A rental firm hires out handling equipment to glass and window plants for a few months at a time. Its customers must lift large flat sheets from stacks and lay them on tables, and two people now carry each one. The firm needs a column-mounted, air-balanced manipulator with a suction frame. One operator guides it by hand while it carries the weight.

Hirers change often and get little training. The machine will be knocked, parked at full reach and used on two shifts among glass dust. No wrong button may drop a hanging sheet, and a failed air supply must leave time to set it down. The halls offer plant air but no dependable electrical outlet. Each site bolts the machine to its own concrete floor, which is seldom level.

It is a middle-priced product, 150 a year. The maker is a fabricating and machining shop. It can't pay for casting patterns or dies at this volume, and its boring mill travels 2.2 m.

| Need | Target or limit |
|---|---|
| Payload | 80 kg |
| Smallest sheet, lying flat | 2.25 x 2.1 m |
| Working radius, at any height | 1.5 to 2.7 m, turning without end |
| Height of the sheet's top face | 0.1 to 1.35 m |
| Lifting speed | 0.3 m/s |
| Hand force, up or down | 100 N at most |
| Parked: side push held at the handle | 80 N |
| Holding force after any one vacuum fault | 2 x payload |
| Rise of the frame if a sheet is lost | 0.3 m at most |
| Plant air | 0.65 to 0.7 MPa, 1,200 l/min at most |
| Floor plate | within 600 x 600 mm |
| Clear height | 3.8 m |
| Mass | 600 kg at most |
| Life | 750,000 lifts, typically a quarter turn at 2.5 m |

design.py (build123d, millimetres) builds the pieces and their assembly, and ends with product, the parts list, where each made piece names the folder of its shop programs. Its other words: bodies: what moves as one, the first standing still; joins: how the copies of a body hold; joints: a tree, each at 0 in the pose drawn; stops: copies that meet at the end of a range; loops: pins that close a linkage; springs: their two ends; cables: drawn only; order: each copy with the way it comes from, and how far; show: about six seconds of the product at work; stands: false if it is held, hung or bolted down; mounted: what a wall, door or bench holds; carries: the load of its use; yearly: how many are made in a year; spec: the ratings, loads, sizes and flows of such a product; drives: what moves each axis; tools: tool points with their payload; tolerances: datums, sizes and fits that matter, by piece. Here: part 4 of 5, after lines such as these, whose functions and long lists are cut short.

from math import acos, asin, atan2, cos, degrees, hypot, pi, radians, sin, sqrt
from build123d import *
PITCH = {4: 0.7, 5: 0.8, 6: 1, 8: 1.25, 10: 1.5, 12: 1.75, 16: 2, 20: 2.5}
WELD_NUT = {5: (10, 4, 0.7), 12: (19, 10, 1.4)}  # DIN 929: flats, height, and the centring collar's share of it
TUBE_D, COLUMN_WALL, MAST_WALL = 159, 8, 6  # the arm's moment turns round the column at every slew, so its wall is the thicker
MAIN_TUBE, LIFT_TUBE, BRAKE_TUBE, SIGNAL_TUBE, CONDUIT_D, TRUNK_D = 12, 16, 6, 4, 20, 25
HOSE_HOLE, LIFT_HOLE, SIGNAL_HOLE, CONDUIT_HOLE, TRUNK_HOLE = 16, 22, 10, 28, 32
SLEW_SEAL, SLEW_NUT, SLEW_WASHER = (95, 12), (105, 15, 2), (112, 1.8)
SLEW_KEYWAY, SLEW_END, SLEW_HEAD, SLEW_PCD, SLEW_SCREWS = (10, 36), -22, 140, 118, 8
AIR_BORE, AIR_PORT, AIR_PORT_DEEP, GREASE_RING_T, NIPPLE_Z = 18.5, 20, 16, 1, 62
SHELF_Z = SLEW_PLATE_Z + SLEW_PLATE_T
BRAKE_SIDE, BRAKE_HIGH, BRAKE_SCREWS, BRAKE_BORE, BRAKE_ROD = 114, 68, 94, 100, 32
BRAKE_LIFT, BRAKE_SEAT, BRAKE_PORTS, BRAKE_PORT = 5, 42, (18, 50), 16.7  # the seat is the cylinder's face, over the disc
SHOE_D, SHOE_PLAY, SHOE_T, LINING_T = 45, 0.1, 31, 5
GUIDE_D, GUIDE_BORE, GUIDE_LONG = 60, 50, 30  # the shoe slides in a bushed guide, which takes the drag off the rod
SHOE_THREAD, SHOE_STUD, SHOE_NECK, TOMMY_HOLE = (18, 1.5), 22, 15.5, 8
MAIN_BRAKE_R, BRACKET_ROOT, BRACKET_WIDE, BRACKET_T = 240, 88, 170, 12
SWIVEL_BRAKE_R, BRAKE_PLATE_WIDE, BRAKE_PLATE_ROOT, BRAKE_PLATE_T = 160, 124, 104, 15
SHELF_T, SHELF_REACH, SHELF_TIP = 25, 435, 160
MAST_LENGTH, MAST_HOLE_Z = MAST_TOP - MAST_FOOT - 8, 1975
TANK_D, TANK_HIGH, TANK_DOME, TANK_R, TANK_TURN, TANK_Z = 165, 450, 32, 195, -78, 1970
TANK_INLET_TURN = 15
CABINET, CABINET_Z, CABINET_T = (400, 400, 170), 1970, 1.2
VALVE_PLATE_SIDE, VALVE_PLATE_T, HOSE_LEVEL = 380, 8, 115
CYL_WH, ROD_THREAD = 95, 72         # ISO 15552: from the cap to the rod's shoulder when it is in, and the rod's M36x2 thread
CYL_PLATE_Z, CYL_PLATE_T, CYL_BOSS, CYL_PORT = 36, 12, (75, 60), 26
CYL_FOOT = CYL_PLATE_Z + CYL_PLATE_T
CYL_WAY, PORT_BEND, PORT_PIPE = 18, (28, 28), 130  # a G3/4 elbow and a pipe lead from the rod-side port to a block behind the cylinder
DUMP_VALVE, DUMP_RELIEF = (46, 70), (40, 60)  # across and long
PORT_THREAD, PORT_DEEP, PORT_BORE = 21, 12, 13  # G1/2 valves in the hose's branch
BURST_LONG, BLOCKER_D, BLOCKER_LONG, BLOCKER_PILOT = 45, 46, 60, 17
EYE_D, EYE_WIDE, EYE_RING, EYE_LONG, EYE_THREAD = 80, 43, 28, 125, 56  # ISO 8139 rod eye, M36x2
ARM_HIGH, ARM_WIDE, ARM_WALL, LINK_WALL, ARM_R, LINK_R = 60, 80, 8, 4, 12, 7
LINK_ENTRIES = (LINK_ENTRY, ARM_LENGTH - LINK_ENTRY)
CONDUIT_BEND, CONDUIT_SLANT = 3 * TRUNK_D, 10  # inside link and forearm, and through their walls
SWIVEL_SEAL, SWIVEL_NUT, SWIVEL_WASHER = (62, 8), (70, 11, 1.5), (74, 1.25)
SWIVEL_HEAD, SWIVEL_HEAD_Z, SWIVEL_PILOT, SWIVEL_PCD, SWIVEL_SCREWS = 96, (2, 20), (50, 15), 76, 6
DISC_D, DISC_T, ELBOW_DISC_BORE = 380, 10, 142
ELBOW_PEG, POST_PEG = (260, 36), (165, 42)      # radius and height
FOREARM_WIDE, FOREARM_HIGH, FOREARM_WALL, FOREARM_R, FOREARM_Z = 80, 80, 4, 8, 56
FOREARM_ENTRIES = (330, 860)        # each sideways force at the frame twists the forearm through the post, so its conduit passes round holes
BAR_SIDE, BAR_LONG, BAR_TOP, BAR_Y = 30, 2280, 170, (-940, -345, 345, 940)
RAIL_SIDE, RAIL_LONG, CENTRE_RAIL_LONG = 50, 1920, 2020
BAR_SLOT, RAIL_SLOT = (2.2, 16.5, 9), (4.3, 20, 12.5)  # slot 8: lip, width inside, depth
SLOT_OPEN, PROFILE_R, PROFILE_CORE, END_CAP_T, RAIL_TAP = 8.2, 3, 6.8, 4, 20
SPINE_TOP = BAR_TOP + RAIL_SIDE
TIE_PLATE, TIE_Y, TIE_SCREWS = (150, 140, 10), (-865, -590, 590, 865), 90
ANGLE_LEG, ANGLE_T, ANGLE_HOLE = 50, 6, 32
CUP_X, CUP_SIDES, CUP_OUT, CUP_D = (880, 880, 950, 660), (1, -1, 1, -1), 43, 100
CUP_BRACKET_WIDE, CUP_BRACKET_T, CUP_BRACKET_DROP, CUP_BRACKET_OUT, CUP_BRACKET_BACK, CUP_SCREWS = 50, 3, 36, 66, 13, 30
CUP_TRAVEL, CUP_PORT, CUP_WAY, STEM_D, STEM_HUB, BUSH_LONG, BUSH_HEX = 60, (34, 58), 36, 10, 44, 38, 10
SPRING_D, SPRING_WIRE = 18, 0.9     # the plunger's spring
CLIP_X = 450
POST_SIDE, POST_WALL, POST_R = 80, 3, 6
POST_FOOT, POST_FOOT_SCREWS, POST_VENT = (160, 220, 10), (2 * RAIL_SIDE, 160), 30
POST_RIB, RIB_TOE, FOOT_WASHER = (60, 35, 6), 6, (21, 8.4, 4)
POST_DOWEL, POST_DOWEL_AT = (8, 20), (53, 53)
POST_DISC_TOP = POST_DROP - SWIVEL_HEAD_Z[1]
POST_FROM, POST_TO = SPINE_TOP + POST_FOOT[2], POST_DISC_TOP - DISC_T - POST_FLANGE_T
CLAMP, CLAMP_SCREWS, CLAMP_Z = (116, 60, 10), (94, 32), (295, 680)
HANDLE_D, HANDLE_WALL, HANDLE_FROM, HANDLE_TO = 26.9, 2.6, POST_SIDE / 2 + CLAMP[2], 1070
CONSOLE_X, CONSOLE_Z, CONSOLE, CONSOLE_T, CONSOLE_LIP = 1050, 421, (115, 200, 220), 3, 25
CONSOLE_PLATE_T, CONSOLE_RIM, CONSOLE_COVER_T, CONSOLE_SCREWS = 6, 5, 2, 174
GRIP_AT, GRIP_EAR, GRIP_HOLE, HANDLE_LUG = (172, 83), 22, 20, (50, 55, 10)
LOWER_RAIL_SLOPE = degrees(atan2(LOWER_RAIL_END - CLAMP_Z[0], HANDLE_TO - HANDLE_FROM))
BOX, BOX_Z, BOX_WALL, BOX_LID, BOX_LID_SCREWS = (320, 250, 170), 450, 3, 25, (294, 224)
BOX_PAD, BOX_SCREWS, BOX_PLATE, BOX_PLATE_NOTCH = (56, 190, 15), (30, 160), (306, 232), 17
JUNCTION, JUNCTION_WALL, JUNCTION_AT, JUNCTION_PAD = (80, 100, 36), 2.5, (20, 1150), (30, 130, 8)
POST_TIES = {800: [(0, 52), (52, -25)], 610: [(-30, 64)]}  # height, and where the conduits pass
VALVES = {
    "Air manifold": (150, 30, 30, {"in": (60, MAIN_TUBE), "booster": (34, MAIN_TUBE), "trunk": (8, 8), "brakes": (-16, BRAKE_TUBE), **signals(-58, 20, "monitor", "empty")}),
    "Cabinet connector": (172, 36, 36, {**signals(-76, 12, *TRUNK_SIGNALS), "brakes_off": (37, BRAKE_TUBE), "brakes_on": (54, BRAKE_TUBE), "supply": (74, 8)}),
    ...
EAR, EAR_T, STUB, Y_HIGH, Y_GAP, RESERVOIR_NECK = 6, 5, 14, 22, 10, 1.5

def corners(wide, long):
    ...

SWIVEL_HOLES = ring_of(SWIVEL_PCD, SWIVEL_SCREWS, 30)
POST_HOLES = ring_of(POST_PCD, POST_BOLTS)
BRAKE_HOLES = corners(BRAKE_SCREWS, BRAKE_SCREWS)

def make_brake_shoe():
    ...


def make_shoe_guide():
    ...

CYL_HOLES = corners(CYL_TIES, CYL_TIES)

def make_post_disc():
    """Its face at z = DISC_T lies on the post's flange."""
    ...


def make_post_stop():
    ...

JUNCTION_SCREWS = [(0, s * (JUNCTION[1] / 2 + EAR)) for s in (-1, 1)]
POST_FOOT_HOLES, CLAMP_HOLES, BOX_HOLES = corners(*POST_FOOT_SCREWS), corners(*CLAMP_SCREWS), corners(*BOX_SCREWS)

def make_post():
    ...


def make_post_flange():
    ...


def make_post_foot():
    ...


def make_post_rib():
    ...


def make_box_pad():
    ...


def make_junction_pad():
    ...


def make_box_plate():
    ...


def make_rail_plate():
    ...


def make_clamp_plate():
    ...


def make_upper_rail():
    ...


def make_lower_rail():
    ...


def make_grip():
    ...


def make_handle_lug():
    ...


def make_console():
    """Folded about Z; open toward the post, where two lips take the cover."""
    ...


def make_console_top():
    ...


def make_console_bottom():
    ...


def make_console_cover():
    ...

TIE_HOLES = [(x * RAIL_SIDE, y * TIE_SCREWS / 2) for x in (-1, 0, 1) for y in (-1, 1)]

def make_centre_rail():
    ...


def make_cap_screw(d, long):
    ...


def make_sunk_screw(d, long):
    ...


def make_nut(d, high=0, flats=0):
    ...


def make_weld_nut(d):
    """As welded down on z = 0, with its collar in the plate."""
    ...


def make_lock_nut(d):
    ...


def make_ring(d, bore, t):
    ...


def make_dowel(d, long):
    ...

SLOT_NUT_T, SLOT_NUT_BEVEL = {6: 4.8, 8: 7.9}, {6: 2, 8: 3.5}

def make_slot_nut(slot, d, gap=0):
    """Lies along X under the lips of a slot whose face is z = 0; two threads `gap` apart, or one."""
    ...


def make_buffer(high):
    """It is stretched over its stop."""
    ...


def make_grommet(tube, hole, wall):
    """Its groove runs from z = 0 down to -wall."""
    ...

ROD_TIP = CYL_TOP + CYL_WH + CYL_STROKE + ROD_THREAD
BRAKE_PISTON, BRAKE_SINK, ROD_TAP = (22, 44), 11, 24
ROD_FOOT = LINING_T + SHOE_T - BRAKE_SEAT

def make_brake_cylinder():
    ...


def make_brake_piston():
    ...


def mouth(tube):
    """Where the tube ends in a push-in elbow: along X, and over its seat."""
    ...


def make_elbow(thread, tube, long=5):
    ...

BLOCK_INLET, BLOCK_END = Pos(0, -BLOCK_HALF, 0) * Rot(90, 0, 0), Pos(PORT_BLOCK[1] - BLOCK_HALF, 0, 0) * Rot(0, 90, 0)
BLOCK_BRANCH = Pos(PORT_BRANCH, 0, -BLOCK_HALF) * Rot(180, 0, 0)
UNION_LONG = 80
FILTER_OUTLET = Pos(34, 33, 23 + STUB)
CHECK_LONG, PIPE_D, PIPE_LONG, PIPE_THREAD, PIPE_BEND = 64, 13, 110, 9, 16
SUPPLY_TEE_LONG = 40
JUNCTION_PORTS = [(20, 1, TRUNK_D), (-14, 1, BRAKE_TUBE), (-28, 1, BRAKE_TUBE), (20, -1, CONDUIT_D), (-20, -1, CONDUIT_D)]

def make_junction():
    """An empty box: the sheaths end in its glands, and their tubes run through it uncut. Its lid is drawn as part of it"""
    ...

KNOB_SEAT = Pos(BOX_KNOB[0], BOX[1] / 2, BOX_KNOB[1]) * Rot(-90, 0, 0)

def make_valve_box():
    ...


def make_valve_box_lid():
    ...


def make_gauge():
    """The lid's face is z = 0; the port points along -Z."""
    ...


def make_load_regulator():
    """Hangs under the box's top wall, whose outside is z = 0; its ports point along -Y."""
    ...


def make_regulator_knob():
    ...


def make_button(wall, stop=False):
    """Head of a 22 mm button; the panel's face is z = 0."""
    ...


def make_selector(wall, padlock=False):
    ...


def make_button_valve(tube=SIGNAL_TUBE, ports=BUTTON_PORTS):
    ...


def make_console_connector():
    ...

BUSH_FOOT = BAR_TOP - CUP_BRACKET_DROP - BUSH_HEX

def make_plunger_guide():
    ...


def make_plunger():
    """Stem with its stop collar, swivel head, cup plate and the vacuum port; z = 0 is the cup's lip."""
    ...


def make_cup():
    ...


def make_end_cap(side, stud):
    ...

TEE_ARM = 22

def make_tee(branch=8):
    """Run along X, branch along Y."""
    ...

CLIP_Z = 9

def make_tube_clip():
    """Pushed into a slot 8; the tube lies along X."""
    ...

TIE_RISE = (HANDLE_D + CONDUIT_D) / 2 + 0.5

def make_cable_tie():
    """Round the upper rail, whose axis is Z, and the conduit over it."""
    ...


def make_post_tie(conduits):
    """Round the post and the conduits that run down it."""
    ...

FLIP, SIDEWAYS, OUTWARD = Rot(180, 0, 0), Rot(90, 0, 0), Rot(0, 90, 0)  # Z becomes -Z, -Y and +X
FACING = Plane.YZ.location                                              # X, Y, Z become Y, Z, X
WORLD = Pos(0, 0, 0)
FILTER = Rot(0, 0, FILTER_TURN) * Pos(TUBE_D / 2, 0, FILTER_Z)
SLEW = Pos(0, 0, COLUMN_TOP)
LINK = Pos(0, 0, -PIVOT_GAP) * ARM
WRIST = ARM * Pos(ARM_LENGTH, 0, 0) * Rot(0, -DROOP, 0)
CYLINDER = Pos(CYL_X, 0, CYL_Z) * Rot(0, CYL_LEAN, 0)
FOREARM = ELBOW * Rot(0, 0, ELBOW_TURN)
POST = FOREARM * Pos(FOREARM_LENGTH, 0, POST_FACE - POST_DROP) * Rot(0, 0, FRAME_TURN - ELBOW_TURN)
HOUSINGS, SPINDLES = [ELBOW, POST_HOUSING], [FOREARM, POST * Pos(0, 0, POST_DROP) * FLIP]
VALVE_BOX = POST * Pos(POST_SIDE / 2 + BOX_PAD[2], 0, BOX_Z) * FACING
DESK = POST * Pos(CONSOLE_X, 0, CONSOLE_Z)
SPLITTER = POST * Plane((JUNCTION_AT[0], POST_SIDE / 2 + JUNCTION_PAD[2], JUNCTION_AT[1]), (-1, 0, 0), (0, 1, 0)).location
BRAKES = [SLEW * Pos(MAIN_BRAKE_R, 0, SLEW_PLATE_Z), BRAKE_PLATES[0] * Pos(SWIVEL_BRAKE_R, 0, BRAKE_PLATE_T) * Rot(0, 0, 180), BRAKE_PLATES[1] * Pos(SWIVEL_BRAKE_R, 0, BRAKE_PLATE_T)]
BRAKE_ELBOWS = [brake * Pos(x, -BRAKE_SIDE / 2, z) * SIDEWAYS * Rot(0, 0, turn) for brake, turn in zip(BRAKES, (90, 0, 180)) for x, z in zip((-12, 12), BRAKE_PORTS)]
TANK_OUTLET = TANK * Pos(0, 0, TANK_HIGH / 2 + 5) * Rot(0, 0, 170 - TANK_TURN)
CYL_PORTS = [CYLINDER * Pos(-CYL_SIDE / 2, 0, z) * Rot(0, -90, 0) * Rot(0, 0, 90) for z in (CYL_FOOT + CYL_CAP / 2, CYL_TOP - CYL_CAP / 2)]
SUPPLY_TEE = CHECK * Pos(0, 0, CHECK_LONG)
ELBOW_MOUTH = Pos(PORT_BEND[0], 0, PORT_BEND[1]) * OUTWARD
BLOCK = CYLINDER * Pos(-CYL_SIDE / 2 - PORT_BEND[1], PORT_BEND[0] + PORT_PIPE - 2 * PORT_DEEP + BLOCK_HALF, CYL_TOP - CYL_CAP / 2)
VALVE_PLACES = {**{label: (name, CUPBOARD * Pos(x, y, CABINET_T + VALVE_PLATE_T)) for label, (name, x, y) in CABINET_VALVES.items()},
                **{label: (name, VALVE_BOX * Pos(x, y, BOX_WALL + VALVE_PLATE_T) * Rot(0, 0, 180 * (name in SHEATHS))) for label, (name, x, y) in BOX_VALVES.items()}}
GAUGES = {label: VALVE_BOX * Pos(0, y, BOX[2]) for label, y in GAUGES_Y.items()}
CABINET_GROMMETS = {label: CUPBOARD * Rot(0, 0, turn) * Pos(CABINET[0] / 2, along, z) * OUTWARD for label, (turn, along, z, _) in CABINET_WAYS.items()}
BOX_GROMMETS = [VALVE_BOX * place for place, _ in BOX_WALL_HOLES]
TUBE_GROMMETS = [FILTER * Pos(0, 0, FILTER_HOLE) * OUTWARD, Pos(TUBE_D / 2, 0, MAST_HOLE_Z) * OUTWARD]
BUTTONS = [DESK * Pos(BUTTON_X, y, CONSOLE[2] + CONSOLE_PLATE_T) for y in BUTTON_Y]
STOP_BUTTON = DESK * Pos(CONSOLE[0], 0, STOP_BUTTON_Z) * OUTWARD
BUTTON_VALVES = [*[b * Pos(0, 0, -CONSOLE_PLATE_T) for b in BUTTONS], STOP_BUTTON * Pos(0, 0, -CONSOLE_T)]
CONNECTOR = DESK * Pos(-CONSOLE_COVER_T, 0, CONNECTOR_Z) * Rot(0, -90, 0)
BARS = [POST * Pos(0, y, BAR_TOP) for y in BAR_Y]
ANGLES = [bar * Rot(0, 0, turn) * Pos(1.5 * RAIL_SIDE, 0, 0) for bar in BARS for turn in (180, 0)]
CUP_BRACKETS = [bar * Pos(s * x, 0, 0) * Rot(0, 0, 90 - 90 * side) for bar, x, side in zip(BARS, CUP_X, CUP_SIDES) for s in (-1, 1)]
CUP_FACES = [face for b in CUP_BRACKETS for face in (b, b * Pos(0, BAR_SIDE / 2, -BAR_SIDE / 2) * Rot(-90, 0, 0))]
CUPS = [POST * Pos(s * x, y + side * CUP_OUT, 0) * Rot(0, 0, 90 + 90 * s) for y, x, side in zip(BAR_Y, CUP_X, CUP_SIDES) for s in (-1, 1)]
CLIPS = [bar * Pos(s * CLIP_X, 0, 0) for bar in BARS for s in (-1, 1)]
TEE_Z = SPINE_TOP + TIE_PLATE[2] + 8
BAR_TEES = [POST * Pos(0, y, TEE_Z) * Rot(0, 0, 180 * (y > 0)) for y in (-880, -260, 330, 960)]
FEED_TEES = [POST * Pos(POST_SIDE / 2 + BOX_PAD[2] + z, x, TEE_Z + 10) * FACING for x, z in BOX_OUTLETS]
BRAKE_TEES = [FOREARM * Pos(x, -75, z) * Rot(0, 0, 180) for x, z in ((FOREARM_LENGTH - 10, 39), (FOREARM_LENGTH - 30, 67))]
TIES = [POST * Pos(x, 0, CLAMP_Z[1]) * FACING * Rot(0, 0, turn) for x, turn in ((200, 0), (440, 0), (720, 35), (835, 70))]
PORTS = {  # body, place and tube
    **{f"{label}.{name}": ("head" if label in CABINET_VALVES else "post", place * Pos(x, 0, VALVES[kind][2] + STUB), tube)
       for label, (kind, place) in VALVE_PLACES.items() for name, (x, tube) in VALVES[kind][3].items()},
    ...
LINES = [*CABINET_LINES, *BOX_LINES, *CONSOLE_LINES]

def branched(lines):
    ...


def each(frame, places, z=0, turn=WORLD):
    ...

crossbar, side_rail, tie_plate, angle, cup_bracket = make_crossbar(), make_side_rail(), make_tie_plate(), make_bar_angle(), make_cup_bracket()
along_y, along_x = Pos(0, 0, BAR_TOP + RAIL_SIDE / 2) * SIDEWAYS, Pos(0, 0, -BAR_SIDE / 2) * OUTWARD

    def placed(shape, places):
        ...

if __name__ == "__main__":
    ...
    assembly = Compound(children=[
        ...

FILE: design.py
        *placed(make_shoe_guide(), [b * Pos(0, 0, -GUIDE_LONG) for b in BRAKES]),  # Shoe guide
        *placed(make_ring(GUIDE_BORE, SHOE_D, GUIDE_LONG), [b * Pos(0, 0, -GUIDE_LONG) for b in BRAKES]),  # Shoe bush
        *placed(make_brake_cylinder(), BRAKES),  # Brake cylinder
        *placed(make_brake_piston(), BRAKES),  # Brake piston
        *placed(make_brake_shoe(), [b * Pos(0, 0, ROD_FOOT - SHOE_T) for b in BRAKES]),  # Brake shoe
        *placed(make_ring(SHOE_D - 1, 0, LINING_T), [b * Pos(0, 0, -BRAKE_SEAT) for b in BRAKES]),  # Brake lining
        *placed(make_cap_screw(10, 90), [p for b in BRAKES for p in each(b, BRAKE_HOLES, BRAKE_HIGH - BRAKE_SINK)]),  # Brake screw
        *placed(make_lock_nut(10), [p for b, t in zip(BRAKES, (BRACKET_T, BRAKE_PLATE_T, BRAKE_PLATE_T)) for p in each(b, BRAKE_HOLES, -t, FLIP)]),  # Brake nut
        *placed(make_elbow(BRAKE_PORT, 8), BRAKE_ELBOWS),  # Brake elbow

        SPINDLES[1] * Pos(0, 0, SWIVEL_HEAD_Z[1]) * make_post_disc(),  # Post disc-1
        *placed(make_sunk_screw(10, 25), each(SPINDLES[1], SWIVEL_HOLES, SWIVEL_HEAD_Z[1] + DISC_T)),  # Post disc screw
        POST * Pos(-POST_PEG[0], 0, POST_DISC_TOP) * make_post_stop(),  # Post stop-1
        POST * Pos(-POST_PEG[0], 0, POST_DISC_TOP) * make_buffer(POST_PEG[1]),  # Post buffer-1
        POST * Pos(*POST_DOWEL_AT, POST_DISC_TOP - POST_DOWEL[1]) * make_dowel(*POST_DOWEL),  # Post dowel-1
        POST * Pos(0, 0, POST_TO) * make_post_flange(),  # Post flange-1
        POST * Pos(0, 0, POST_FROM) * make_post(),  # Post-1
        POST * Pos(0, 0, SPINE_TOP) * make_post_foot(),  # Post foot-1
        *placed(make_post_rib(), [POST * Rot(0, 0, a) * Pos(POST_SIDE / 2, POST_RIB[2] / 2, POST_FROM) * SIDEWAYS for a in (-90, 90)]),  # Post rib
        VALVE_BOX * Pos(0, 0, -BOX_PAD[2]) * make_box_pad(),  # Box pad-1
        *placed(make_cap_screw(12, 35), each(POST, POST_HOLES, POST_TO, FLIP)),  # Post bolt
        *placed(make_weld_nut(12), each(POST, POST_HOLES, POST_DISC_TOP)),  # Post nut
        SPLITTER * Pos(0, 0, -JUNCTION_PAD[2]) * make_junction_pad(),  # Junction pad-1
        SPLITTER * make_junction(),  # Conduit junction-1
        *placed(make_cap_screw(5, 12), each(SPLITTER, JUNCTION_SCREWS, EAR_T)),  # Junction screw
        VALVE_BOX * make_valve_box(),  # Valve box-1
        VALVE_BOX * Pos(0, 0, BOX_WALL) * make_box_plate(),  # Box plate-1
        *placed(make_cap_screw(6, 25), each(VALVE_BOX, BOX_HOLES, BOX_WALL + VALVE_PLATE_T)),  # Box screw
        VALVE_BOX * Pos(0, 0, BOX[2]) * FLIP * make_valve_box_lid(),  # Valve box lid-1
        GAUGES["load_gauge"] * make_gauge(),  # Load gauge-1
        *placed(make_gauge(), [GAUGES["gauge_a"], GAUGES["gauge_b"]]),  # Vacuum gauge
        *placed(make_cap_screw(4, 20), each(VALVE_BOX, corners(*BOX_LID_SCREWS), BOX[2] - BOX_LID + 8)),  # Box lid screw
        VALVE_BOX * KNOB_SEAT * make_load_regulator(),  # Load regulator-1
        VALVE_BOX * KNOB_SEAT * make_regulator_knob(),  # Regulator knob-1
        BOX_GROMMETS[0] * make_grommet(CONDUIT_D, CONDUIT_HOLE, BOX_WALL),  # Box conduit grommet-1
        *placed(make_grommet(8, HOSE_HOLE, BOX_WALL), BOX_GROMMETS[1:]),  # Box grommet

        *placed(make_rail_plate(), [POST * Pos(POST_SIDE / 2, 0, z) * FACING for z in CLAMP_Z]),  # Rail plate
        *placed(make_clamp_plate(), [POST * Pos(-HANDLE_FROM, 0, z) * FACING for z in CLAMP_Z]),  # Clamp plate
        *placed(make_cap_screw(8, 100), [p for z in CLAMP_Z for p in each(POST * Pos(-HANDLE_FROM, 0, z) * FACING, CLAMP_HOLES, 0, FLIP)]),  # Clamp screw
        POST * Pos(HANDLE_FROM, 0, CLAMP_Z[0]) * Rot(0, -LOWER_RAIL_SLOPE, 0) * make_lower_rail(),  # Lower rail-1
        POST * Pos(HANDLE_FROM, 0, CLAMP_Z[1]) * make_upper_rail(),  # Upper rail-1
        *placed(make_handle_lug(), [POST * Pos(HANDLE_TO, 0, z) * FACING * Rot(0, 0, turn) for z, turn in ((CONSOLE_Z - CONSOLE_PLATE_T, 180), (CONSOLE_Z + CONSOLE[2] + CONSOLE_PLATE_T, 0))]),  # Handle lug
        DESK * make_console(),  # Console-1
        *placed(make_weld_nut(5), [DESK * Pos(CONSOLE_T, s * CONSOLE_SCREWS / 2, CONSOLE[2] / 2) * OUTWARD for s in (-1, 1)]),  # Console nut
        DESK * Pos(0, 0, CONSOLE[2]) * make_console_top(),  # Console top-1
        DESK * Pos(0, 0, -CONSOLE_PLATE_T) * make_console_bottom(),  # Console bottom-1
        *placed(make_grip(), [DESK * Pos(GRIP_AT[0], s * GRIP_AT[1], 0) * Rot(0, -90, 0) * FLIP for s in (-1, 1)]),  # Grip
        DESK * Pos(-CONSOLE_COVER_T, 0, CONSOLE[2] / 2) * FACING * make_console_cover(),  # Console cover-1
        *placed(make_cap_screw(5, 10), [DESK * Pos(-CONSOLE_COVER_T, s * CONSOLE_SCREWS / 2, CONSOLE[2] / 2) * Rot(0, -90, 0) for s in (-1, 1)]),  # Console screw
        *placed(make_button(CONSOLE_PLATE_T), [BUTTONS[0], BUTTONS[3]]),  # Button
        *placed(make_selector(CONSOLE_PLATE_T), BUTTONS[1:3]),  # Selector
        STOP_BUTTON * make_button(CONSOLE_T, True),  # Stop button-1
        *placed(make_button_valve(), BUTTON_VALVES[:-1]),  # Button valve
        BUTTON_VALVES[-1] * make_button_valve(),  # Stop valve-1
        CONNECTOR * make_console_connector(),  # Console connector-1
        CONNECTOR * Pos(0, 0, -CONSOLE_COVER_T) * FLIP * make_nut(32, 6, 38),  # Connector nut-1
        *placed(make_cable_tie(), TIES),  # Cable tie
        POST * Pos(0, 0, max(POST_TIES)) * make_post_tie(POST_TIES[max(POST_TIES)]),  # Upper post tie-1
        POST * Pos(0, 0, min(POST_TIES)) * make_post_tie(POST_TIES[min(POST_TIES)]),  # Lower post tie-1

        POST * along_y * make_centre_rail(),  # Centre rail-1
        *placed(side_rail, [POST * Pos(s * RAIL_SIDE, 0, 0) * along_y for s in (-1, 1)]),  # Side rail
        *placed(make_end_cap(RAIL_SIDE, 0), [POST * along_y * turn * Pos(0, 0, CENTRE_RAIL_LONG / 2) for turn in (WORLD, FLIP)]),  # Rail cap
        *placed(make_cap_screw(8, 20), [POST * along_y * turn * Pos(0, 0, CENTRE_RAIL_LONG / 2 + END_CAP_T) for turn in (WORLD, FLIP)]),  # Rail cap screw
        *placed(tie_plate, [POST * Pos(0, y, SPINE_TOP) for y in TIE_Y]),  # Tie plate
        *placed(make_slot_nut(RAIL_SLOT, 8, TIE_SCREWS), [POST * Pos(x * RAIL_SIDE, y, SPINE_TOP) * Rot(0, 0, 90) for y in TIE_Y for x in (-1, 0, 1)]),  # Tie nut
        *placed(make_sunk_screw(8, 20), [p for y in TIE_Y for p in each(POST * Pos(0, y, SPINE_TOP), TIE_HOLES, TIE_PLATE[2])]),  # Tie screw
        *placed(make_slot_nut(RAIL_SLOT, 8, POST_FOOT_SCREWS[1]), [POST * Pos(s * RAIL_SIDE, 0, SPINE_TOP) * Rot(0, 0, 90) for s in (-1, 1)]),  # Foot nut
        *placed(make_ring(*FOOT_WASHER), each(POST, POST_FOOT_HOLES, POST_FROM)),  # Foot washer
        *placed(make_cap_screw(8, 25), each(POST, POST_FOOT_HOLES, POST_FROM + FOOT_WASHER[2])),  # Foot screw
        *placed(crossbar, [bar * along_x for bar in BARS]),  # Crossbar
        *placed(make_end_cap(BAR_SIDE, 10), [bar * along_x * turn * Pos(0, 0, BAR_LONG / 2) for bar in BARS for turn in (FLIP, WORLD)]),  # Bar cap
        *placed(angle, ANGLES),  # Bar angle
        *placed(make_slot_nut(RAIL_SLOT, 8), [a * Pos(0, 0, RAIL_SIDE / 2) * FACING for a in ANGLES]),  # Rail nut
        *placed(make_cap_screw(8, 16), [a * Pos(ANGLE_T, 0, RAIL_SIDE / 2) * OUTWARD for a in ANGLES]),  # Rail screw
        *placed(make_slot_nut(BAR_SLOT, 6), [a * Pos(ANGLE_HOLE, 0, 0) for a in ANGLES]),  # Bar nut
        *placed(make_cap_screw(6, 12), [a * Pos(ANGLE_HOLE, 0, ANGLE_T) for a in ANGLES]),  # Bar screw
        *placed(cup_bracket, CUP_BRACKETS),  # Cup bracket
        *placed(make_slot_nut(BAR_SLOT, 6, CUP_SCREWS), CUP_FACES),  # Cup nut
        *placed(make_cap_screw(6, 10), [face * Pos(s * CUP_SCREWS / 2, 0, CUP_BRACKET_T) for face in CUP_FACES for s in (-1, 1)]),  # Cup screw
        *placed(make_plunger_guide(), [c * Pos(0, 0, BUSH_FOOT) for c in CUPS]),  # Plunger guide
        *placed(make_plunger(), CUPS),  # Plunger
        *placed(make_ring(SPRING_D, SPRING_D - 2 * SPRING_WIRE, BUSH_FOOT - STEM_HUB), [c * Pos(0, 0, STEM_HUB) for c in CUPS]),  # Plunger spring
        *placed(make_nut(20, 10), [c * Pos(0, 0, BUSH_FOOT + BUSH_HEX + CUP_BRACKET_T) for c in CUPS]),  # Plunger nut
        *placed(make_cup(), CUPS),  # Suction cup
        *placed(make_tube_clip(), CLIPS),  # Tube clip
        *placed(make_tee(), BAR_TEES + FEED_TEES),  # Tee
        *placed(make_tee(BRAKE_TUBE), BRAKE_TEES),  # Brake tee
    ])


# ==== Hoses

def spot(frame, x=0, y=0, z=0):
    return (frame * Pos(x, y, z)).position


def way(frame, x=0, y=0, z=1):
    return list((spot(frame, x, y, z) - frame.position).normalized())


def via(body, frame, *points):
    """Places on a hose's way: (x, y, z), or (x, y, z, direction) where it has to run just so."""
    return [(body, spot(frame, *p[:3]), way(frame, *p[3]) if p[3:] else None) for p in points]


def out_of(body, port):
    return via(body, port, (0, 0, -4, (0, 0, 1)))


def into(body, port):
    return via(body, port, (0, 0, -4, (0, 0, -1)))


def through(body, grommet, sign, wall=3):
    return via(body, grommet, *[(0, 0, z, (0, 0, sign)) for z in (-wall - 4, 4)[::sign]])


def hose(d, *runs, finish="black rubber"):
    stops = [s for run in runs for s in run]
    line = []
    for k, (body, point, heading) in enumerate(stops):
        if heading is None:
            before, after = point - stops[k - 1][1], stops[k + 1][1] - point
            heading = list((before.normalized() + after.normalized()).normalized())
        line.append([body, list(point), heading])
    return {"d": d, "finish": finish, "through": line}


def arch(d, body, a, b, rise=45):
    """A tube that stands in a bow between two ports which face the same way."""
    up = Vector(way(a))
    span = b.position - a.position
    step = span.dot(up)
    across = span - up * step
    ahead, bow = across.normalized(), min(rise, across.length / 2)
    crown = a.position + up * (max(step, 0) + bow)
    tops = [crown + ahead * bow, crown + across - ahead * bow] if across.length > 2 * bow + 10 else [crown + across / 2]
    return hose(d, out_of(body, a), [(body, p, list(ahead)) for p in tops], into(body, b), finish="blue plastic")


def port(name, side=0):
    """Where a tube is plugged in: the port itself, or one socket of the Y that it carries."""
    return PORTS[name][1] * Pos(0, side * Y_GAP / 2, Y_HIGH) if name in branched(LINES) else PORTS[name][1]


def elbow_port(place, tube):
    return place * Pos(*mouth(tube)) * Pos(8, 0, 0) * OUTWARD


def tee_port(place, turn):
    return place * Rot(0, 0, turn) * Pos(TEE_ARM, 0, 0) * OUTWARD


def junction_port(k):
    x, end, _ = JUNCTION_PORTS[k]
    return SPLITTER * Pos(x, end * (JUNCTION[1] / 2 + STUB), JUNCTION[2] / 2) * Rot(-90 * end, 0, 0)


def trunk_port(valve):
    name, place = VALVE_PLACES[valve]
    return place * Pos(-VALVES[name][0] / 2 - STUB, 0, VALVES[name][2] / 2) * Rot(0, -90, 0)


X, Y, Z, BACK_X, BACK_Y, BACK_Z = (1, 0, 0), (0, 1, 0), (0, 0, 1), (-1, 0, 0), (0, -1, 0), (0, 0, -1)


def inside_tube(wide, entries, z=0):
    """The conduit's way in through one hole in a tube's -Y wall, along the far wall, and out through the other hole."""
    (first, last), lean, square = entries, sin(radians(CONDUIT_SLANT)), cos(radians(CONDUIT_SLANT))
    side, run = -wide / 2, CONDUIT_BEND * square
    inside = side + CONDUIT_BEND * (1 - lean)
    return [(first, side, z, (lean, square, 0)), (first + run, inside, z, X), (last - run, inside, z, X), (last, side, z, (lean, -square, 0))]


def supply_hoses():
    return [
        hose(MAIN_TUBE, out_of("column", FILTER * FILTER_OUTLET), via("column", FILTER, (62, 6, 128, Z)), through("column", TUBE_GROMMETS[0], -1, COLUMN_WALL),
             via("column", FILTER, (-TUBE_D / 2, 0, 260, Z)), into("column", SLEW * Pos(0, 0, SLEW_END - UNION_LONG) * FLIP)),
        hose(MAIN_TUBE, out_of("head", SLEW * Pos(0, 0, SHELF_Z + SHELF_T + 24)), via("head", WORLD, (0, 0, MAST_HOLE_Z - 70, Z)), through("head", TUBE_GROMMETS[1], 1, MAST_WALL),
             via("head", WORLD, (240, -15, 1985), (345, -72, 1970)), into("head", SUPPLY_TEE * Pos(0, 0, SUPPLY_TEE_LONG))),
        hose(MAIN_TUBE, out_of("head", elbow_port(TANK_OUTLET, MAIN_TUBE)), via("head", WORLD, (-100, -152, 2225), (-172, -70, 2240), (-178, 70, 2250), (-150, 165, 2240)),
             through("head", CABINET_GROMMETS["supply"], -1), into("head", port("manifold.in"))),
    ]


def brake_hoses():
    lines = []
    for k, side in enumerate(("slew_off", "slew_on")):
        s = 12 * k
        lines.append(hose(8, out_of("head", port(f"brakes.{side}")), through("head", CABINET_GROMMETS[side], 1),
                          via("head", WORLD, (-262 + s, 200, 1795 - s, BACK_Z), (-170, 190, 1738 - s, X), (60, 165, 1735 - s / 2), (185, 75 + s, 1755), (228 + 2 * s, -25, 1778)), into("head", elbow_port(BRAKE_ELBOWS[k], 8))))
        tee = BRAKE_TEES[k]
        lines.append(hose(8, out_of("forearm", elbow_port(BRAKE_ELBOWS[4 + k], 8)), into("forearm", tee_port(tee, 180))))
        lines.append(hose(8, out_of("forearm", tee_port(tee, 0)), via("forearm", FOREARM, (900, -52 + s, 108, BACK_X), (760, -10 + s, 102, BACK_X), (260, -10 + s, 102, BACK_X), (40, -80, 95 + s)),
                          into("forearm", elbow_port(BRAKE_ELBOWS[2 + k], 8))))
        lines.append(hose(BRAKE_TUBE, out_of("forearm", tee_port(tee, 90)), via("forearm", FOREARM, (1260, -190 - s / 2, -5), (1330, -205 - s / 2, -83)),
                          via("post", POST, (-170, 40, 1585 - s / 2), (-30, 72, 1545 - s), (34 + s, 66, 1420, BACK_Z)), into("post", junction_port(1 + k))))
    return lines


def conduits():
    (upper, (box_way, console_way)), (lower, (box_turn,)) = POST_TIES.items()
    first, last = LINK_ENTRIES
    trunk = hose(TRUNK_D, out_of("head", trunk_port("trunk")), through("head", CABINET_GROMMETS["trunk"], 1), via("head", WORLD, (275, 80, 2100), (310, -30, 2060), (250, -140, 2105)),
                 via("link", LINK, (first - 5, -155, -105), *inside_tube(ARM_WIDE, LINK_ENTRIES), (last - 5, -115, -35)),
                 via("wrist", WRIST, (-360, -140, -160), (-420, -145, -180), (-535, -155, -140), (-620, -220, -30)),
                 via("forearm", FOREARM, (745, -385, 54), (705, -300, 124), (560, -225, 149), (375, -255, 134), (305, -155, 80), *inside_tube(FOREARM_WIDE, FOREARM_ENTRIES, FOREARM_Z),
                     (915, -110, 55), (1015, -150, 55), (1150, -220, 67), (1240, -275, -3), (1255, -275, -98)),
                 via("post", POST, (-265, 15, 1585), (-160, 50, 1550), (-50, 74, 1510), (0, 66, 1400, BACK_Z)), into("post", junction_port(0)))
    to_box = hose(CONDUIT_D, out_of("post", junction_port(3)), via("post", POST, (*box_way, upper, BACK_Z), (-8, 64, 690), (*box_turn, lower, (-0.45, 0, -1)), (-95, 72, 525), (-112, 110, 430), (-80, 205, 380), (25, 245, 375)),
                  through("post", BOX_GROMMETS[0], -1), into("post", trunk_port("box")))
    to_console = hose(CONDUIT_D, out_of("post", junction_port(4)), via("post", POST, (52, 55, 1000), (54, 5, 900), (*console_way, upper, BACK_Z)), *[via("post", tie, (0, TIE_RISE, 2, Z)) for tie in TIES],
                      via("post", POST, (935, -22, 600, (0.15, 0.15, -1))), into("post", CONNECTOR * Pos(0, 0, 20)))
    return [trunk, to_box, to_console]


def control_tubes():
    """A bow between ports that face the same way, unless the tube has a way of its own, which is listed by the port where it ends."""
    def leaving(label):
        return through("head", CABINET_GROMMETS[label], 1)

    def to_block(label, name):
        """Up behind the port block, and over into its port."""
        return [*leaving(label), *via("barrel", BLOCK, (spot(BLOCK.inverse() * PORTS[name][1]).X, 68, -40, Z))]

    ways = {
        "blocker.in": [*leaving("lift"), *via("head", WORLD, (-303, 177, 2014))], "blocker.pilot": [*leaving("run"), *via("head", WORLD, (-320, 190, 1985))],
        "block.sense": to_block("sense", "block.sense"), "block.bleed": to_block("bleed", "block.bleed"), "dump.pilot": to_block("dump", "dump.pilot"),
        "tee.branch": [*leaving("plant"), *via("head", WORLD, (255, 130, 1950, BACK_Y), (255, -30, 1955, BACK_Y))],
        "reservoir_b.in": via("post", VALVE_BOX, (-45, -100, 98, X), (40, -100, 98, X), (85, -55, 120), (85, 20, 155, Y)),
        "brake_selector.in": via("post", DESK, (45, 28, 111), (58, 49, 112), (73, 33, 138)),
    }
    tubes = []
    for k, (a, b) in enumerate(ends for line in LINES for ends in zip(line.split(), line.split()[1:])):
        (body, _, d), start, end = PORTS[a], port(a, 1), port(b, -1)
        if b not in ways and Vector(way(start)).dot(Vector(way(end))) > 0.9:
            tubes.append(arch(d, body, start, end, 3 * d + 12 + 2 * (k % 4)))
        else:
            tubes.append(hose(d, out_of(body, start), ways.get(b, []), into(PORTS[b][0], end)))
    return tubes


def vacuum_tubes():
    """Circuit A serves the outer bars, circuit B the inner ones."""
    lines = []
    for ejector, grommet, tee, bars in zip(("ejector_b", "ejector_a"), BOX_GROMMETS[1:], FEED_TEES, ((1, 2), (0, 3))):
        lines.append(hose(8, out_of("post", port(f"{ejector}.cups")), through("post", grommet, 1), into("post", tee_port(tee, 90))))
        x = (POST.inverse() * tee).position.X
        near, far = (BAR_TEES[k] for k in bars)
        y = (POST.inverse() * near).position.Y
        lead = via("post", POST, (50, -185, TEE_Z + 30)) if y > -500 else via("post", POST, (60, -380, TEE_Z + 20), (-110, -560, TEE_Z + 25), (-90, -760, TEE_Z + 30))
        lines.append(hose(8, out_of("post", tee_port(tee, 180)), lead, into("post", tee_port(near, 90))))
        lines.append(hose(8, out_of("post", tee_port(tee, 0)), via("post", POST, (x - 20, 110, TEE_Z + 4)), into("post", tee_port(far, 90))))
    for k, (cup, clip) in enumerate(zip(CUPS, CLIPS)):
        s, bar = 2 * (k % 2) - 1, k // 2
        side, x = CUP_SIDES[bar], CUP_X[bar]
        start = tee_port(BAR_TEES[bar], 180 * ((s < 0) != (BAR_Y[bar] > 0)))
        lines.append(hose(8, out_of("post", start), via("post", clip, (-15 * s, 0, CLIP_Z, (s, 0, 0)), (15 * s, 0, CLIP_Z, (s, 0, 0))),
                          via("post", BARS[bar], (s * (x + CLIP_X) / 2, side * 25, 42), (s * (x - 62), side * 50, -5)), into("post", cup * Pos(CUP_PORT[0], 0, CUP_PORT[1]))))
    return lines


# ==== The product

def n(name, first=1, last=0):
    return [f"{name}-{k}" for k in range(first, (last or first) + 1)]


def ones(*names):
    return [f"{name}-1" for name in names]


def put(copies, heading=Z, travel=60, **more):
    return {"put": copies, "from": list(heading), "travel": travel, **more}


def singly(copies, frames, travel=60):
    """Each copy comes in along its own frame's Z."""
    return [put([copy], way(frame), travel) for copy, frame in zip(copies, frames)]


def from_aside(copies, frame, places, rise, far=260):
    """Each comes in toward the frame's axis, and then `rise` along it."""
    return [{"put": [copy], "path": [[0, 0, rise], [far * v for v in way(frame, x, y, 0)]]} for copy, (x, y) in zip(copies, places)]


def group(name, steps, heading=Z, travel=200):
    return [{"group": name, "steps": steps}, put(["@" + name], heading, travel)]


def joined(kind, *pairs):
    return [[a, b, kind] for a, others in pairs for b in others]


ORANGE, ZINC, BLACK, ALUMINIUM = "#ee9914 paint", "zinc steel", "blackened steel", "aluminium"
S235, S355, CRMO, DC01, FREE = "mild steel S235", "structural steel S355", "alloy steel 42CrMo4", "steel DC01", "free-cutting steel 11SMnPb30"
PLATE, PROFILE = "aluminium 6061-T6", "aluminium 6063-T6"
MADE = [
    (S235, ORANGE, "Base plate, Gusset, Column flange, Housing flange, Disc collar, Mast, Mast flange, Cabinet rail, Tank lug, Head plate, Head web, Clevis foot, Foot lug, Cylinder plate, "
                   "Cylinder lug, Wrist plate, Swivel lid, Post flange, Post, Post foot, Post rib, Box pad, Junction pad, Rail plate, Clamp plate, Handle lug, Console top, Console bottom, Grip"),
    (S355, ORANGE, "Column, Slew housing, Shelf, Brake bracket, Head cheek, Upper arm, Lower link, Link doubler, Tail plate, Pivot boss, Wrist cheek, Swivel housing, Elbow hub, Forearm, "
                   "Brake plate, Brake rib, Shoe guide, Lower rail, Upper rail"),
    (DC01, ORANGE, "Console, Console cover, Hatch"), (DC01, "#b4b2ac paint", "Cabinet, Cabinet cover"), (DC01, ZINC, "Cup bracket, Cap shim"),
    (S355, ZINC, "Main disc, Slew plate, Elbow disc, Post disc, Elbow stop, Post stop"), (FREE, ZINC, "Pivot cap, Brake shoe, Eye spacer"), (S235, "steel", "Bearing sleeve"),
    (CRMO, "steel", "Slew spindle, Swivel spindle"), (CRMO, ZINC, "Pivot pin, Foot pin, Tail pin"),
    (PLATE, ALUMINIUM, "Valve plate, Box plate, Tie plate"), (PROFILE, ALUMINIUM, "Centre rail, Side rail, Crossbar, Bar angle"),
]

# Through bolts have self-locking nuts; screws in tapped holes and the brake shoes are set with medium thread locker
STANDARD = {
    "ISO4762 M20x40": "Jack screw", "ISO4762 M16x35": "Cylinder screw", "ISO4762 M12x40": "Slew screw", "ISO4762 M12x35": "Post bolt", "ISO4762 M12x30": "Clevis screw", "ISO4762 M10x90": "Brake screw",
    "ISO4762 M10x30": "Hub screw", "ISO4762 M8x100": "Clamp screw", "ISO4762 M8x25": "Foot screw", "ISO4762 M8x20": "Cap screw, Cabinet screw, Rail cap screw",
    "ISO4762 M8x16": "Tank screw, Rail screw", "ISO4762 M6x25": "Box screw", "ISO4762 M6x12": "Filter screw, Bar screw", "ISO4762 M6x10": "Cup screw", "ISO4762 M6x8": "Hatch screw",
    "ISO4762 M5x12": "Valve screw, Lid screw, Junction screw", "ISO4762 M5x10": "Console screw", "ISO4762 M4x20": "Box lid screw", "ISO4017 M16x65": "Column bolt", "ISO4017 M16x70": "Mast bolt", "ISO4017 M16x80": "Bracket bolt",
    "ISO4017 M12x50": "Head bolt", "ISO7040 M16": "Column nut, Mast nut", "ISO7040 M12": "Head nut", "ISO7040 M10": "Brake nut",
}
BRIGHT_STANDARD = {
    "ROD M16x50": "Anchor", "ISO7089 M16": "Anchor washer", "ISO4032 M16": "Anchor nut", "ISO2338 10x30": "Head dowel", "ISO2338 8x20": "Post dowel", "ISO10642 M8x20": "Main disc screw, Tie screw",
    "ISO10642 M10x20": "Elbow disc screw", "ISO10642 M10x25": "Post disc screw", "TAPPING 4.2x9.5": "Cover screw", "ISO4035 M20x1.5": "Plunger nut",
}


def thread(male, d, start, end, pitch=0):
    ends = [list(p) if isinstance(p, (tuple, Vector)) else [0, 0, p] for p in (start, end)]
    return {"male": male, "d": d, "pitch": pitch or PITCH[d], "from": ends[0], "to": ends[1]}


def tapped(d, frames, deep, pitch=0):
    return [thread(False, d, f.position, spot(f, 0, 0, -deep), pitch) for f in frames]


def unit(name, material, finish, grams=0, threads=(), **more):
    return {"bought": name, "material": material, "finish": finish, **({"grams": grams} if grams else {}), **({"threads": list(threads)} if threads else {}), **more}


def slot_nut(name, slot, d, gap=0):
    under = slot[0] + SLOT_NUT_T[d]
    return unit(name, "steel", ZINC, 0, [thread(False, d, (x, 0, -0.5 if d < 8 else -slot[0]), (x, 0, -under)) for x in sorted({-gap / 2, gap / 2})])


def weld_nut(d):
    _, high, collar = WELD_NUT[d]
    return unit(f"weld nut DIN 929 M{d}", S235, "steel", 0, [thread(False, d, -collar, high - collar)])


G14, G38, G12, G34 = 1.337, 1.337, 1.814, 1.814  # pitches of the ISO 228 pipe threads
NBR, GREY = "rubber NBR", "#d8dadb plastic"
LIFT_CYLINDER = "low-friction tie-rod air cylinder ISO 15552, bore 200, rod 40, stroke 250, 1 MPa, seal drag 2 %, with adjustable cushions and bumpers at both ends"
BRAKE_CYLINDER = "compact air cylinder, bore 100, stroke 10, 1 MPa"
PLUNGER = "spring plunger M20x1.5, stroke 60, 0.16 N/mm from 2.5 N, with swivel cup plate"
BOUGHT = {
    "Filter regulator": unit("lockable shut-off valve and filter regulator G3/8 with gauge, 1 MPa, 2000 l/min", ALUMINIUM, "light grey paint", 900),
    "Column grommet": unit("grommet 12 x 16 x 8", NBR, "black rubber"), "Tube grommet": unit("grommet 12 x 16 x 6", NBR, "black rubber"), "Cabinet grommet": unit("grommet 12 x 16 x 1.2", NBR, "black rubber"),
    "Brake grommet": unit("grommet 8 x 16 x 1.2", NBR, "black rubber"), "Box grommet": unit("grommet 8 x 16 x 3", NBR, "black rubber"),
    "Lift grommet": unit("grommet 16 x 22 x 1.2", NBR, "black rubber"), "Signal grommet": unit("grommet 4 x 10 x 1.2", NBR, "black rubber"),
    "Cabinet conduit grommet": unit("grommet 25 x 32 x 1.2", NBR, "black rubber"), "Box conduit grommet": unit("grommet 20 x 28 x 3", NBR, "black rubber"),
    "Slot grommet": unit("grommet 28 x 32 x 4", NBR, "black rubber"), "Link grommet": unit("grommet 28 x 32 x 10", NBR, "black rubber"),
    "Grease nipple": unit("grease nipple DIN 71412 M8x1", "steel", ZINC, 0, [thread(True, 8, 0, -7, 1)]),
    "Slew bearing cup": unit("tapered roller bearing 30216", "steel", "steel", 480), "Slew bearing cone": unit("tapered roller bearing 30216", "steel", "steel", 1150),
    "Swivel bearing cup": unit("tapered roller bearing 30210", "steel", "steel", 170), "Swivel bearing cone": unit("tapered roller bearing 30210", "steel", "steel", 380),
    "Pivot bearing outer": unit("double-row ball bearing 4208-2RS", "steel", "steel", 210), "Pivot bearing inner": unit("double-row ball bearing 4208-2RS", "steel", "steel", 290),
    "Slew seal": unit("shaft lip seal 95 x 140 x 12", NBR, "black rubber", 130), "Swivel seal": unit("shaft lip seal 62 x 90 x 8", NBR, "black rubber", 45),
    "Grease ring": unit("grease retaining ring for 30216", "steel", ZINC),
    "Slew tab washer": unit("tab washer MB16", "steel", "steel"), "Swivel tab washer": unit("tab washer MB10", "steel", "steel"),
    "Slew locknut": unit("locknut KM16 M80x2", "steel", "steel", 400, [thread(False, 80, 0, -SLEW_NUT[1], SLEW_NUT[2])]),
    "Swivel locknut": unit("locknut KM10 M50x1.5", "steel", "steel", 140, [thread(False, 50, 0, -SWIVEL_NUT[1], SWIVEL_NUT[2])]),
    "Union rotor": unit("rotary air union M20x1.5 for 12 mm tube", "steel", "steel", 110, [thread(True, AIR_PORT, 0, 12, 1.5)]),
    "Union body": unit("rotary air union M20x1.5 for 12 mm tube", ALUMINIUM, ALUMINIUM, 190),
    "Spindle fitting": unit("push-in fitting M20x1.5 for 12 mm tube", "brass", "nickel", 0, [thread(True, AIR_PORT, 0, -12, 1.5)]),
    "Elbow buffer": unit("polyurethane buffer sleeve 50 x 30 x 36, 80 Shore A", "TPU", "black rubber"), "Post buffer": unit("polyurethane buffer sleeve 50 x 30 x 42, 80 Shore A", "TPU", "black rubber"),
    "Wrist pad": unit("self-adhesive nitrile foam 60 kg/m3, 50 thick, cut to the wrist's cheek", NBR, "black rubber", 120),
    "Wrist sole": unit("self-adhesive nitrile foam 60 kg/m3, 115 x 240 x 50", NBR, "black rubber", 83),
    "Lid pad": unit("self-adhesive nitrile foam 60 kg/m3, round, 92 x 50", NBR, "black rubber", 20),
    "Arm pad": unit("self-adhesive nitrile foam 60 kg/m3, 340 x 45 x 30", NBR, "black rubber", 28),
    "Link pad": unit("self-adhesive nitrile foam trough 60 kg/m3, 720 x 140 x 75, 30 thick", NBR, "black rubber", 290),
    "Air tank": unit("air receiver 8 l, 1 MPa, with relief valve and drain", "steel", ORANGE, 5200,
                     tapped(13, [Pos(0, 0, TANK_HIGH / 2 + 5), Rot(0, 0, TANK_INLET_TURN) * Pos(TANK_D / 2 + 6, 0, 0) * OUTWARD], 11, G14)),
    "Tank elbow": unit("push-in elbow G1/4 for 12 mm tube", "brass", "nickel", 30, [thread(True, 13, 0, -9, G14)]),
    "Brake elbow": unit("push-in elbow G3/8 for 8 mm tube", "PBT", "black plastic", 25, [thread(True, BRAKE_PORT, 0, -5, G38)]),
    "Cylinder elbow": unit("street elbow G3/4", "brass", "nickel", 0, [thread(True, CYL_PORT, 0, -PORT_DEEP, G34), *tapped(CYL_PORT, [ELBOW_MOUTH], PORT_DEEP + 2, G34)]),
    "Port pipe": unit("pipe nipple R3/4 x 130", "steel", BLACK, 0, [thread(True, CYL_PORT, 0, PORT_DEEP + 3, G34), thread(True, CYL_PORT, PORT_PIPE - PORT_DEEP - 3, PORT_PIPE, G34)]),
    "Port block": unit("air distributor block, 2 x G3/4 and G1/2, with two orifice fittings for 4 mm tube, 0.8 and 1.5 mm", ALUMINIUM, "black paint", 0,
                       tapped(CYL_PORT, [BLOCK_INLET, BLOCK_END], PORT_DEEP + 2, G34) + tapped(PORT_THREAD, [BLOCK_BRANCH], PORT_DEEP + 2, G12)),
    "Dump valve": unit("2/2 air-piloted poppet valve G3/4, normally shut, 100 mm2, pilot from 0.1 MPa", ALUMINIUM, "black paint", 350,
                       [thread(True, CYL_PORT, 0, -PORT_DEEP, G34), *tapped(CYL_PORT, [Pos(0, 0, DUMP_VALVE[1])], PORT_DEEP + 2, G34)]),
    "Dump relief": unit("adjustable relief valve G3/4 with silencer, set to 0.355 MPa, fully open 0.03 MPa above", ALUMINIUM, "black paint", 180, [thread(True, CYL_PORT, 0, -PORT_DEEP, G34)]),
    "Burst valve": unit("hose-burst valve G1/2, shuts at 1300 l/min", ALUMINIUM, "black paint", 60,
                        [thread(True, PORT_THREAD, 0, -PORT_DEEP, G12), *tapped(PORT_THREAD, [Pos(0, 0, BURST_LONG)], PORT_DEEP + 2, G12)]),
    "Blocking valve": unit("port-mounted air-piloted blocking valve G1/2 for 16 mm tube, normally shut", ALUMINIUM, "black paint", 280, [thread(True, PORT_THREAD, 0, -PORT_DEEP, G12)]),
    "Silencer": unit("exhaust throttle with filter silencer G3/4, free inward, set to 25 mm2", "brass", "nickel", 70, [thread(True, CYL_PORT, 0, -12, G34)]),
    "Pipe elbow": unit("street elbow R1/4", "steel", BLACK, 0, [thread(True, PIPE_D, 0, -PIPE_THREAD, G14), *tapped(PIPE_D, [Pos(PIPE_BEND + 5, 0, PIPE_BEND) * OUTWARD], PIPE_THREAD + 2, G14)]),
    "Pipe nipple": unit("pipe nipple R1/4 x 110", "steel", BLACK, 0, [thread(True, PIPE_D, 0, PIPE_THREAD + 3, G14), thread(True, PIPE_D, PIPE_LONG - PIPE_THREAD - 3, PIPE_LONG, G14)]),
    "Check valve": unit("check valve G1/4, 1300 l/min", ALUMINIUM, ALUMINIUM, 45, tapped(PIPE_D, [FLIP, Pos(0, 0, CHECK_LONG)], PIPE_THREAD + 2, G14)),
    "Supply tee": unit("push-in run tee R1/4 for 12 mm tube, branch 4", "PBT", "black plastic", 25, [thread(True, PIPE_D, 0, -PIPE_THREAD, G14)]),
    "Air manifold": unit("air manifold, one inlet and five outlets", ALUMINIUM, ALUMINIUM, 300), "Box manifold": unit("air manifold, one inlet and four outlets", "PBT", "black plastic", 45),
    "Pressure regulator": unit("non-bleed relieving precision pressure regulator 0.01 to 0.8 MPa, with built-in gauge and locking knob", ALUMINIUM, "light grey paint", 300),
    "Selector valve": unit("3/2 air-piloted selector valve, spring return", ALUMINIUM, ALUMINIUM, 130),
    "Booster": unit("non-bleed air-piloted relieving booster regulator G1/2, 4000 l/min, within 0.003 MPa of its pilot", ALUMINIUM, "light grey paint", 640),
    "Creep valve": unit("2/2 air-piloted valve G1/2, normally shut, with a 2.5 mm bypass", ALUMINIUM, ALUMINIUM, 300),
    "Brake check valve": unit("soft-seated check valve for 6 mm tube", ALUMINIUM, ALUMINIUM, 50),
    "Brake valve": unit("5/2 air-piloted poppet valve, spring return, on a sub-base with twin outlets", ALUMINIUM, ALUMINIUM, 240),
    "Sensing valve": unit("pressure sensing valve 3/2, normally shut, set to open above 0.55 MPa", ALUMINIUM, ALUMINIUM, 90),
    "Supply sensor": unit("pressure sensing valve 3/2, normally open, set to shut above 0.58 MPa", ALUMINIUM, ALUMINIUM, 90),
    "Vacuum sensor": unit("vacuum sensing valve 3/2, normally shut, set to open beyond -60 kPa", ALUMINIUM, ALUMINIUM, 90),
    "Loss sensor": unit("vacuum sensing valve 3/2, normally open, set to shut beyond -8 kPa", "PBT", GREY, 50),
    "Differential valve": unit("spring-centred differential pressure sensing valve 3/2, open only while both pressures agree, window adjustable from 0.003 to 0.03 MPa", ALUMINIUM, ALUMINIUM, 120),
    "Pulse valve": unit("pneumatic one-shot valve, 0.3 s, for 4 mm tube", "PBT", GREY, 60),
    "AND element": unit("pneumatic AND element for 4 mm tube", "PBT", GREY, 35), "OR element": unit("pneumatic OR element for 4 mm tube", "PBT", GREY, 35),
    "NOT element": unit("pneumatic inhibit element (a and not b) for 4 mm tube", "PBT", GREY, 35), "Whistle": unit("air whistle, 90 dB, for 4 mm tube", ALUMINIUM, ALUMINIUM, 50),
    "Plug-in Y": unit("plug-in Y fitting for 4 mm tube", "PBT", "black plastic"),
    "Cabinet connector": unit("multi-tube connector for 25 mm conduit, 1 x 8, 2 x 6 and 9 x 4", "PBT", "black plastic", 190),
    "Box connector": unit("multi-tube connector for 20 mm conduit, 1 x 8 and 7 x 4", "PBT", "black plastic", 130),
    "Ejector": unit("air-saving vacuum ejector, -85 kPa, latching pilots for grip and release, with filter, check valve and two vacuum ports", "PBT", GREY, 180),
    "Vacuum reservoir": unit("vacuum reservoir 0.6 l with a 1.5 mm orifice", ALUMINIUM, ALUMINIUM),
    "Vacuum gauge": unit("snap-in panel vacuum gauge 50, 0 to -100 kPa", "ABS", "white plastic", 80), "Load gauge": unit("snap-in panel pressure gauge 50, 0 to 1 MPa", "ABS", "white plastic", 80),
    "Conduit junction": unit("empty conduit box 80 x 100 x 36, supplied with five glands", "PA6", "black plastic"),
    "Shoe bush": unit("wrapped plain bush 45 x 50 x 30, PTFE lined", "bronze", "bronze"),
    "Foot shim": unit("shim rings DIN 988 25 x 35, 3 mm in all", "steel", "steel"), "Tail shim": unit("shim rings DIN 988 35 x 45, 3 mm in all", "steel", "steel"),
    "Foot washer": unit("heavy washer DIN 7349 M8", "steel", BLACK),
    "Post nut": weld_nut(12), "Console nut": weld_nut(5),
    "Foot bush": unit("wrapped plain bush 25 x 28 x 15, PTFE lined", "bronze", "bronze"),
    "Lift cylinder": unit(LIFT_CYLINDER, ALUMINIUM, ALUMINIUM, 16000, tapped(16, each(WORLD, CYL_HOLES, CYL_FOOT, FLIP), 28) + tapped(CYL_PORT, [CYLINDER.inverse() * p for p in CYL_PORTS], 16, G34)),
    "Piston rod": unit(LIFT_CYLINDER, "steel", "chrome", 7000, [thread(True, 36, ROD_TIP - ROD_THREAD, ROD_TIP, 2)]),
    "Rod nut": unit("thin nut M36x2", "steel", ZINC, 0, [thread(False, 36, 0, 18, 2)]),
    "Rod end": unit("spherical rod eye ISO 8139 M36x2, bore 35, ball 43 wide", "steel", ZINC, 1600, [thread(False, 36, -EYE_LONG, EYE_THREAD - EYE_LONG, 2)]),
    "Foot circlip": unit("circlip DIN 471 25 x 1.2", "spring steel", BLACK, flexible=True), "Tail circlip": unit("circlip DIN 471 35 x 1.5", "spring steel", BLACK, flexible=True),
    "Brake cylinder": unit(BRAKE_CYLINDER, ALUMINIUM, ALUMINIUM, 1600, tapped(BRAKE_PORT, [BRAKES[0].inverse() * e for e in BRAKE_ELBOWS[:2]], 5.5, G38)),
    "Brake piston": unit(BRAKE_CYLINDER, "steel", "chrome", 600, [thread(False, SHOE_THREAD[0], ROD_FOOT, ROD_FOOT + ROD_TAP, SHOE_THREAD[1])]),
    "Brake lining": unit("friction lining 44 x 5, friction 0.4 or more on zinc-plated steel", "phenolic", "dark grey plastic", 15),
    "Valve box": unit("enclosure 320 x 250 x 170, supplied drilled", "ABS", GREY, 0, tapped(4, each(WORLD, corners(*BOX_LID_SCREWS), BOX[2] - BOX_LID), 16)),
    "Valve box lid": unit("lid of enclosure 320 x 250, supplied drilled", "ABS", GREY),
    "Load regulator": unit("non-bleed relieving precision panel pressure regulator 0.01 to 0.52 MPa with M30x1.5 neck, for 4 mm tube", ALUMINIUM, "light grey paint", 260,
                           [thread(True, 30, -BOX_WALL, 10, 1.5)]),
    "Regulator knob": unit("regulator knob with panel nut M30x1.5", "acetal", "black plastic", 60, [thread(False, 30, 0, 12, 1.5)]),
    "Button": unit("push button head 22 mm", "PA6", "black plastic", 0, [thread(True, 22, 0, -CONSOLE_PLATE_T - 10, 1)]),
    "Selector": unit("selector head 22 mm, two detented positions", "PA6", "black plastic", 0, [thread(True, 22, 0, -CONSOLE_PLATE_T - 10, 1)]),
    "Stop button": unit("latching mushroom stop button 22 mm", "PA6", "red plastic", 0, [thread(True, 22, 0, -CONSOLE_T - 10, 1)]),
    "Button valve": unit("3/2 button valve for 4 mm tube, normally shut, with its outlet vented", "PBT", GREY, 45, [thread(False, 22, 0, -12, 1)]),
    "Stop valve": unit("3/2 button valve for 4 mm tube, normally open: pressed, it shuts and vents its outlet", "PBT", "red plastic", 45, [thread(False, 22, 0, -12, 1)]),
    "Vent knob": unit("selector head 22 mm, two detented positions, for a padlock", "PA6", "red plastic", 0, [thread(True, 22, 0, -CABINET_T - 10, 1)]),
    "Vent valve": unit("2/2 hand valve for 4 mm tube, normally shut, with silenced exhaust", "PBT", GREY, 45, [thread(False, 22, 0, -12, 1)]),
    "Brake vent valve": unit("3/2 hand valve for 6 mm tube, normally open: turned, it shuts and vents its outlet", "PBT", GREY, 55, [thread(False, 22, 0, -12, 1)]),
    "Console connector": unit("bulkhead multi-tube connector M32x1.5, 8 x 4", "PBT", "black plastic", 0, [thread(True, 32, 0, -16, 1.5)]),
    "Connector nut": unit("locknut M32x1.5", "PA6", "black plastic", 0, [thread(False, 32, 0, 6, 1.5)]),
    "Cable tie": unit("cable tie 4.8", "PA6", "white plastic", flexible=True),
    "Upper post tie": unit("cable tie 4.8 x 430", "PA6", "white plastic", flexible=True), "Lower post tie": unit("cable tie 4.8 x 430", "PA6", "white plastic", flexible=True),
    "Rail cap": unit("profile end cap 50 x 50", "PA6", "#dcd3a4 plastic"), "Bar cap": unit("profile end cap 30 x 30", "PA6", "#dcd3a4 plastic"),
